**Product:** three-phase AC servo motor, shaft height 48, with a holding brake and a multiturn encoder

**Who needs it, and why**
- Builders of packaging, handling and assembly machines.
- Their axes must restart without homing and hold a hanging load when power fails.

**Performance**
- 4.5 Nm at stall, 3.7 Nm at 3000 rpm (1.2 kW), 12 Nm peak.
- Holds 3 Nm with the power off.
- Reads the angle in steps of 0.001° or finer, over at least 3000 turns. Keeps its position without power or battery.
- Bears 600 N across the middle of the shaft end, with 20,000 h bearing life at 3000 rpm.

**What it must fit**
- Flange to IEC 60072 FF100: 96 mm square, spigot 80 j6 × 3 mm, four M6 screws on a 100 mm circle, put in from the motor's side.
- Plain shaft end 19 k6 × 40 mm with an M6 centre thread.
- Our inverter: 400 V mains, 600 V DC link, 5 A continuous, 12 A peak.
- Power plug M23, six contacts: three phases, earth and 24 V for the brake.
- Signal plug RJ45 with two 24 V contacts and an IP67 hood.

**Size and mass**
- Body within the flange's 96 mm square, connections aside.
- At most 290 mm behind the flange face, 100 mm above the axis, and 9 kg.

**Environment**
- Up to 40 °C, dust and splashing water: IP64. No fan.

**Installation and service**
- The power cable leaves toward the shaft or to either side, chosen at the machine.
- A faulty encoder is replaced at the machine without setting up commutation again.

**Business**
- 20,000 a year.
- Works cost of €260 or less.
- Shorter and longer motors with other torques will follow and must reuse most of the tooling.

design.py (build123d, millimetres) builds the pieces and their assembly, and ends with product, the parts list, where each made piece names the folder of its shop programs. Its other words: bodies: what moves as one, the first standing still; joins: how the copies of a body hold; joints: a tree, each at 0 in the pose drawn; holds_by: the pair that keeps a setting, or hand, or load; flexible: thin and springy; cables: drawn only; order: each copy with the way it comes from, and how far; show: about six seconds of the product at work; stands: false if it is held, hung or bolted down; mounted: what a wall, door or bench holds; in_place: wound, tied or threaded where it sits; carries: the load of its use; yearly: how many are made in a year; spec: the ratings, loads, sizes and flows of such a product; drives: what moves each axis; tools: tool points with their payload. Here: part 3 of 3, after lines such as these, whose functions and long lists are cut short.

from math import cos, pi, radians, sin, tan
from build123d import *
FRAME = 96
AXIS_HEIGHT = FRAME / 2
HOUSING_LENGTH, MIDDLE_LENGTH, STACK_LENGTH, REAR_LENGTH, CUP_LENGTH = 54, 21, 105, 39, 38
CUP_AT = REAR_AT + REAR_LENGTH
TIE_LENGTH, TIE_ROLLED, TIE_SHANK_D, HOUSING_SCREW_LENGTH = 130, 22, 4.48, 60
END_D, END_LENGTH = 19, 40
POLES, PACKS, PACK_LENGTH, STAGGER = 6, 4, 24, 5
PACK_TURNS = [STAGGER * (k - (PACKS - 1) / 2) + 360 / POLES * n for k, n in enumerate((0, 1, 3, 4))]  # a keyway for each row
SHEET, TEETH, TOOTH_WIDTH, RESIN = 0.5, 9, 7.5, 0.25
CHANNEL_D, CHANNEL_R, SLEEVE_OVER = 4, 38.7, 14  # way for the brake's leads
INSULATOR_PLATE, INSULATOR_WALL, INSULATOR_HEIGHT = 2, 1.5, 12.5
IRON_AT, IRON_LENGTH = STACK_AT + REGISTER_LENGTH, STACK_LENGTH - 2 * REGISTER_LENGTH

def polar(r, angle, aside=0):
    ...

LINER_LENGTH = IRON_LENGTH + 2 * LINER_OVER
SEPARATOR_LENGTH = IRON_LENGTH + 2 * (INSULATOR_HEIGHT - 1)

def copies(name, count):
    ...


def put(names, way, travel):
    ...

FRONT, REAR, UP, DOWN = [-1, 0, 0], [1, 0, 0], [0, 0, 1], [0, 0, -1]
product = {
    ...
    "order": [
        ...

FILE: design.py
        put(copies("Slot liner", TEETH), REAR, LINER_LENGTH + INSULATOR_HEIGHT + 2),
        {"put": copies("Stator coil", TEETH), "in_place": "wound"},
        put(copies("Slot wedge", TEETH), REAR, LINER_LENGTH + INSULATOR_HEIGHT + 2),
        put(copies("Phase separator", TEETH), REAR, SEPARATOR_LENGTH + 5),
        put("Lead sleeve-1", REAR, IRON_LENGTH + 3 * SLEEVE_OVER), put("Temperature sensor-1", REAR, 25), put("Star board-1", REAR, 10),
        # The brake's pair, with its plug on, is drawn through the sleeve while both ends lie open, and is set in the resin.
        {"put": ["Stack resin-1"], "in_place": "poured"},
        {"group": "middle", "steps": [{"put": ["Intermediate shield-1"]}, put("Long dowel-1", FRONT, 35), put("Housing O-ring-1", FRONT, 10),
                                      put("Brake plug-1", REAR, 35)]},
        put("@middle", FRONT, 20),
        # Grease keeps the wave spring in its bore. The tied loom, its pins crimped on, is led out through the pad as the shield goes on.
        {"group": "rear", "steps": [{"put": ["Rear shield-1"]}, put("Earth pin-1", FRONT, 15), put("Dowel-1", REAR, 15),
                                    put("Earth terminal-1", FRONT, 35), put("Earth washer-1", FRONT, 35), put("Earth screw-1", FRONT, 45),
                                    put("Wave spring-1", FRONT, 40), put("Sensor plug-1", FRONT, 50)]},
        {"put": ["Cable tie-1"], "in_place": "tied"},
        put("@rear", REAR, 30),
        put(copies("Tie screw", 4), FRONT, TIE_LENGTH + 20),
        {"group": "brake", "steps": [{"put": ["Brake body-1"]}, put("Brake socket-1", REAR, 12)]},
        # The brake's gap lies open all round here: it is checked by feeler, against a setting ring, before the front bearing goes on.
        {"group": "rotor", "steps": [
            {"put": ["Shaft-1"]}, put("Front balance ring-1", REAR, 140), put("Rotor key-1", UP, 10),
            *[put(name, REAR, 140) for name in copies("Rotor pack", PACKS)],
            put("Balance ring-1", REAR, 40),
            *[put(f"Rotor magnet-{k * POLES + n + 1}", [0, *polar(1, a + 360 * n / POLES)], 10) for k, a in enumerate(PACK_TURNS) for n in range(POLES)],
            {"put": ["Magnet band-1"], "in_place": "wound"},
            put(["Rear bearing inner-1", "Rear bearing outer-1"], REAR, 20), put("Coupling hub-1", REAR, 10),
            put("Brake shim-1", FRONT, 110), put("Brake armature-1", FRONT, 110), put("@brake", FRONT, 95),
            put(["Front bearing inner-1", "Front bearing outer-1"], FRONT, 65), put("Bearing shim-1", FRONT, 50), put("Shaft circlip-1", FRONT, 50)]},
        {"group": "drive end", "steps": [{"put": ["Flange housing-1"]}, put("@rotor", REAR, 100), put(copies("Brake screw", 4), REAR, 40)]},
        # The rotor goes in between centres, against the magnets' pull: the rear centre reaches through the rear shield and the stator's bore.
        # The brake plugs in over the last 3.6 mm, when spigot and dowel already guide the housing.
        put("@drive end", FRONT, 175),
        put(copies("Housing screw", 4), FRONT, HOUSING_SCREW_LENGTH + 15),
        # The connector comes in one piece, is swivelled aside to reach its screws, and takes the pins through its opened lid;
        put("Connector O-ring-1", UP, 10), put("Connector base-1", UP, 10), put(copies("Connector screw", 4), UP, 25),
        put(["Connector elbow-1", "Connector insert-1"], UP, 15),
        # The hub slides on its flat against a gauge and is bonded, so that no force goes through the encoder's bearings.
        {"group": "encoder", "steps": [
            {"put": ["Encoder body-1", "Encoder shaft-1"]}, put("Encoder carrier-1", FRONT, 15), put(copies("Encoder screw", 3), FRONT, 15),
            put("Encoder hub-1", FRONT, 10), put("Coupling disc-1", FRONT, 12), put("Disc screw-1", FRONT, 12), put("Sensor socket-1", FRONT, 10)]},
        # Each module's zero is stored on a gauge that holds its disc and its dowel hole, so any module suits any motor.
        {"group": "module", "steps": [
            {"put": ["Encoder housing-1"]}, put("Signal jack-1", UP, 20), put("Interface board-1", FRONT, 35),
            put(copies("Board screw", 3), FRONT, 40), put("@encoder", FRONT, 30), put(copies("Carrier screw", 4), FRONT, 15)]},
        put("Module O-ring-1", REAR, 10), put("@module", REAR, 15),
        put(copies("Sealing ring", 4), REAR, 35), put(copies("Module screw", 4), REAR, 50),
        put("Power cap-1", FRONT, 20), put("Signal cap-1", UP, 12),
    ],
    "show": [{"move": {"shaft": 90}, "seconds": 0.8}, {"move": {"shaft": -90}, "seconds": 0.8}, {"move": {"swivel": 180}, "seconds": 1.2},
             {"move": {"shaft": 1440}, "seconds": 2.5, "steady": True}, {"move": {"swivel": 0}, "seconds": 1.2}],
    "stands": False,
    "mounted": ["Flange housing-1"],
    "spec": {"size": [END_LENGTH + CUP_AT + CUP_LENGTH, FRAME, AXIS_HEIGHT + 90], "grams": 8000, "volts": 400, "watts": 1200, "ip": 64,
             "mates": [["Flange housing-1", "PCD 100"], ["Shaft-1", "M6"]], "loads": [{"joint": "shaft", "newton_metres": 12}]},
}
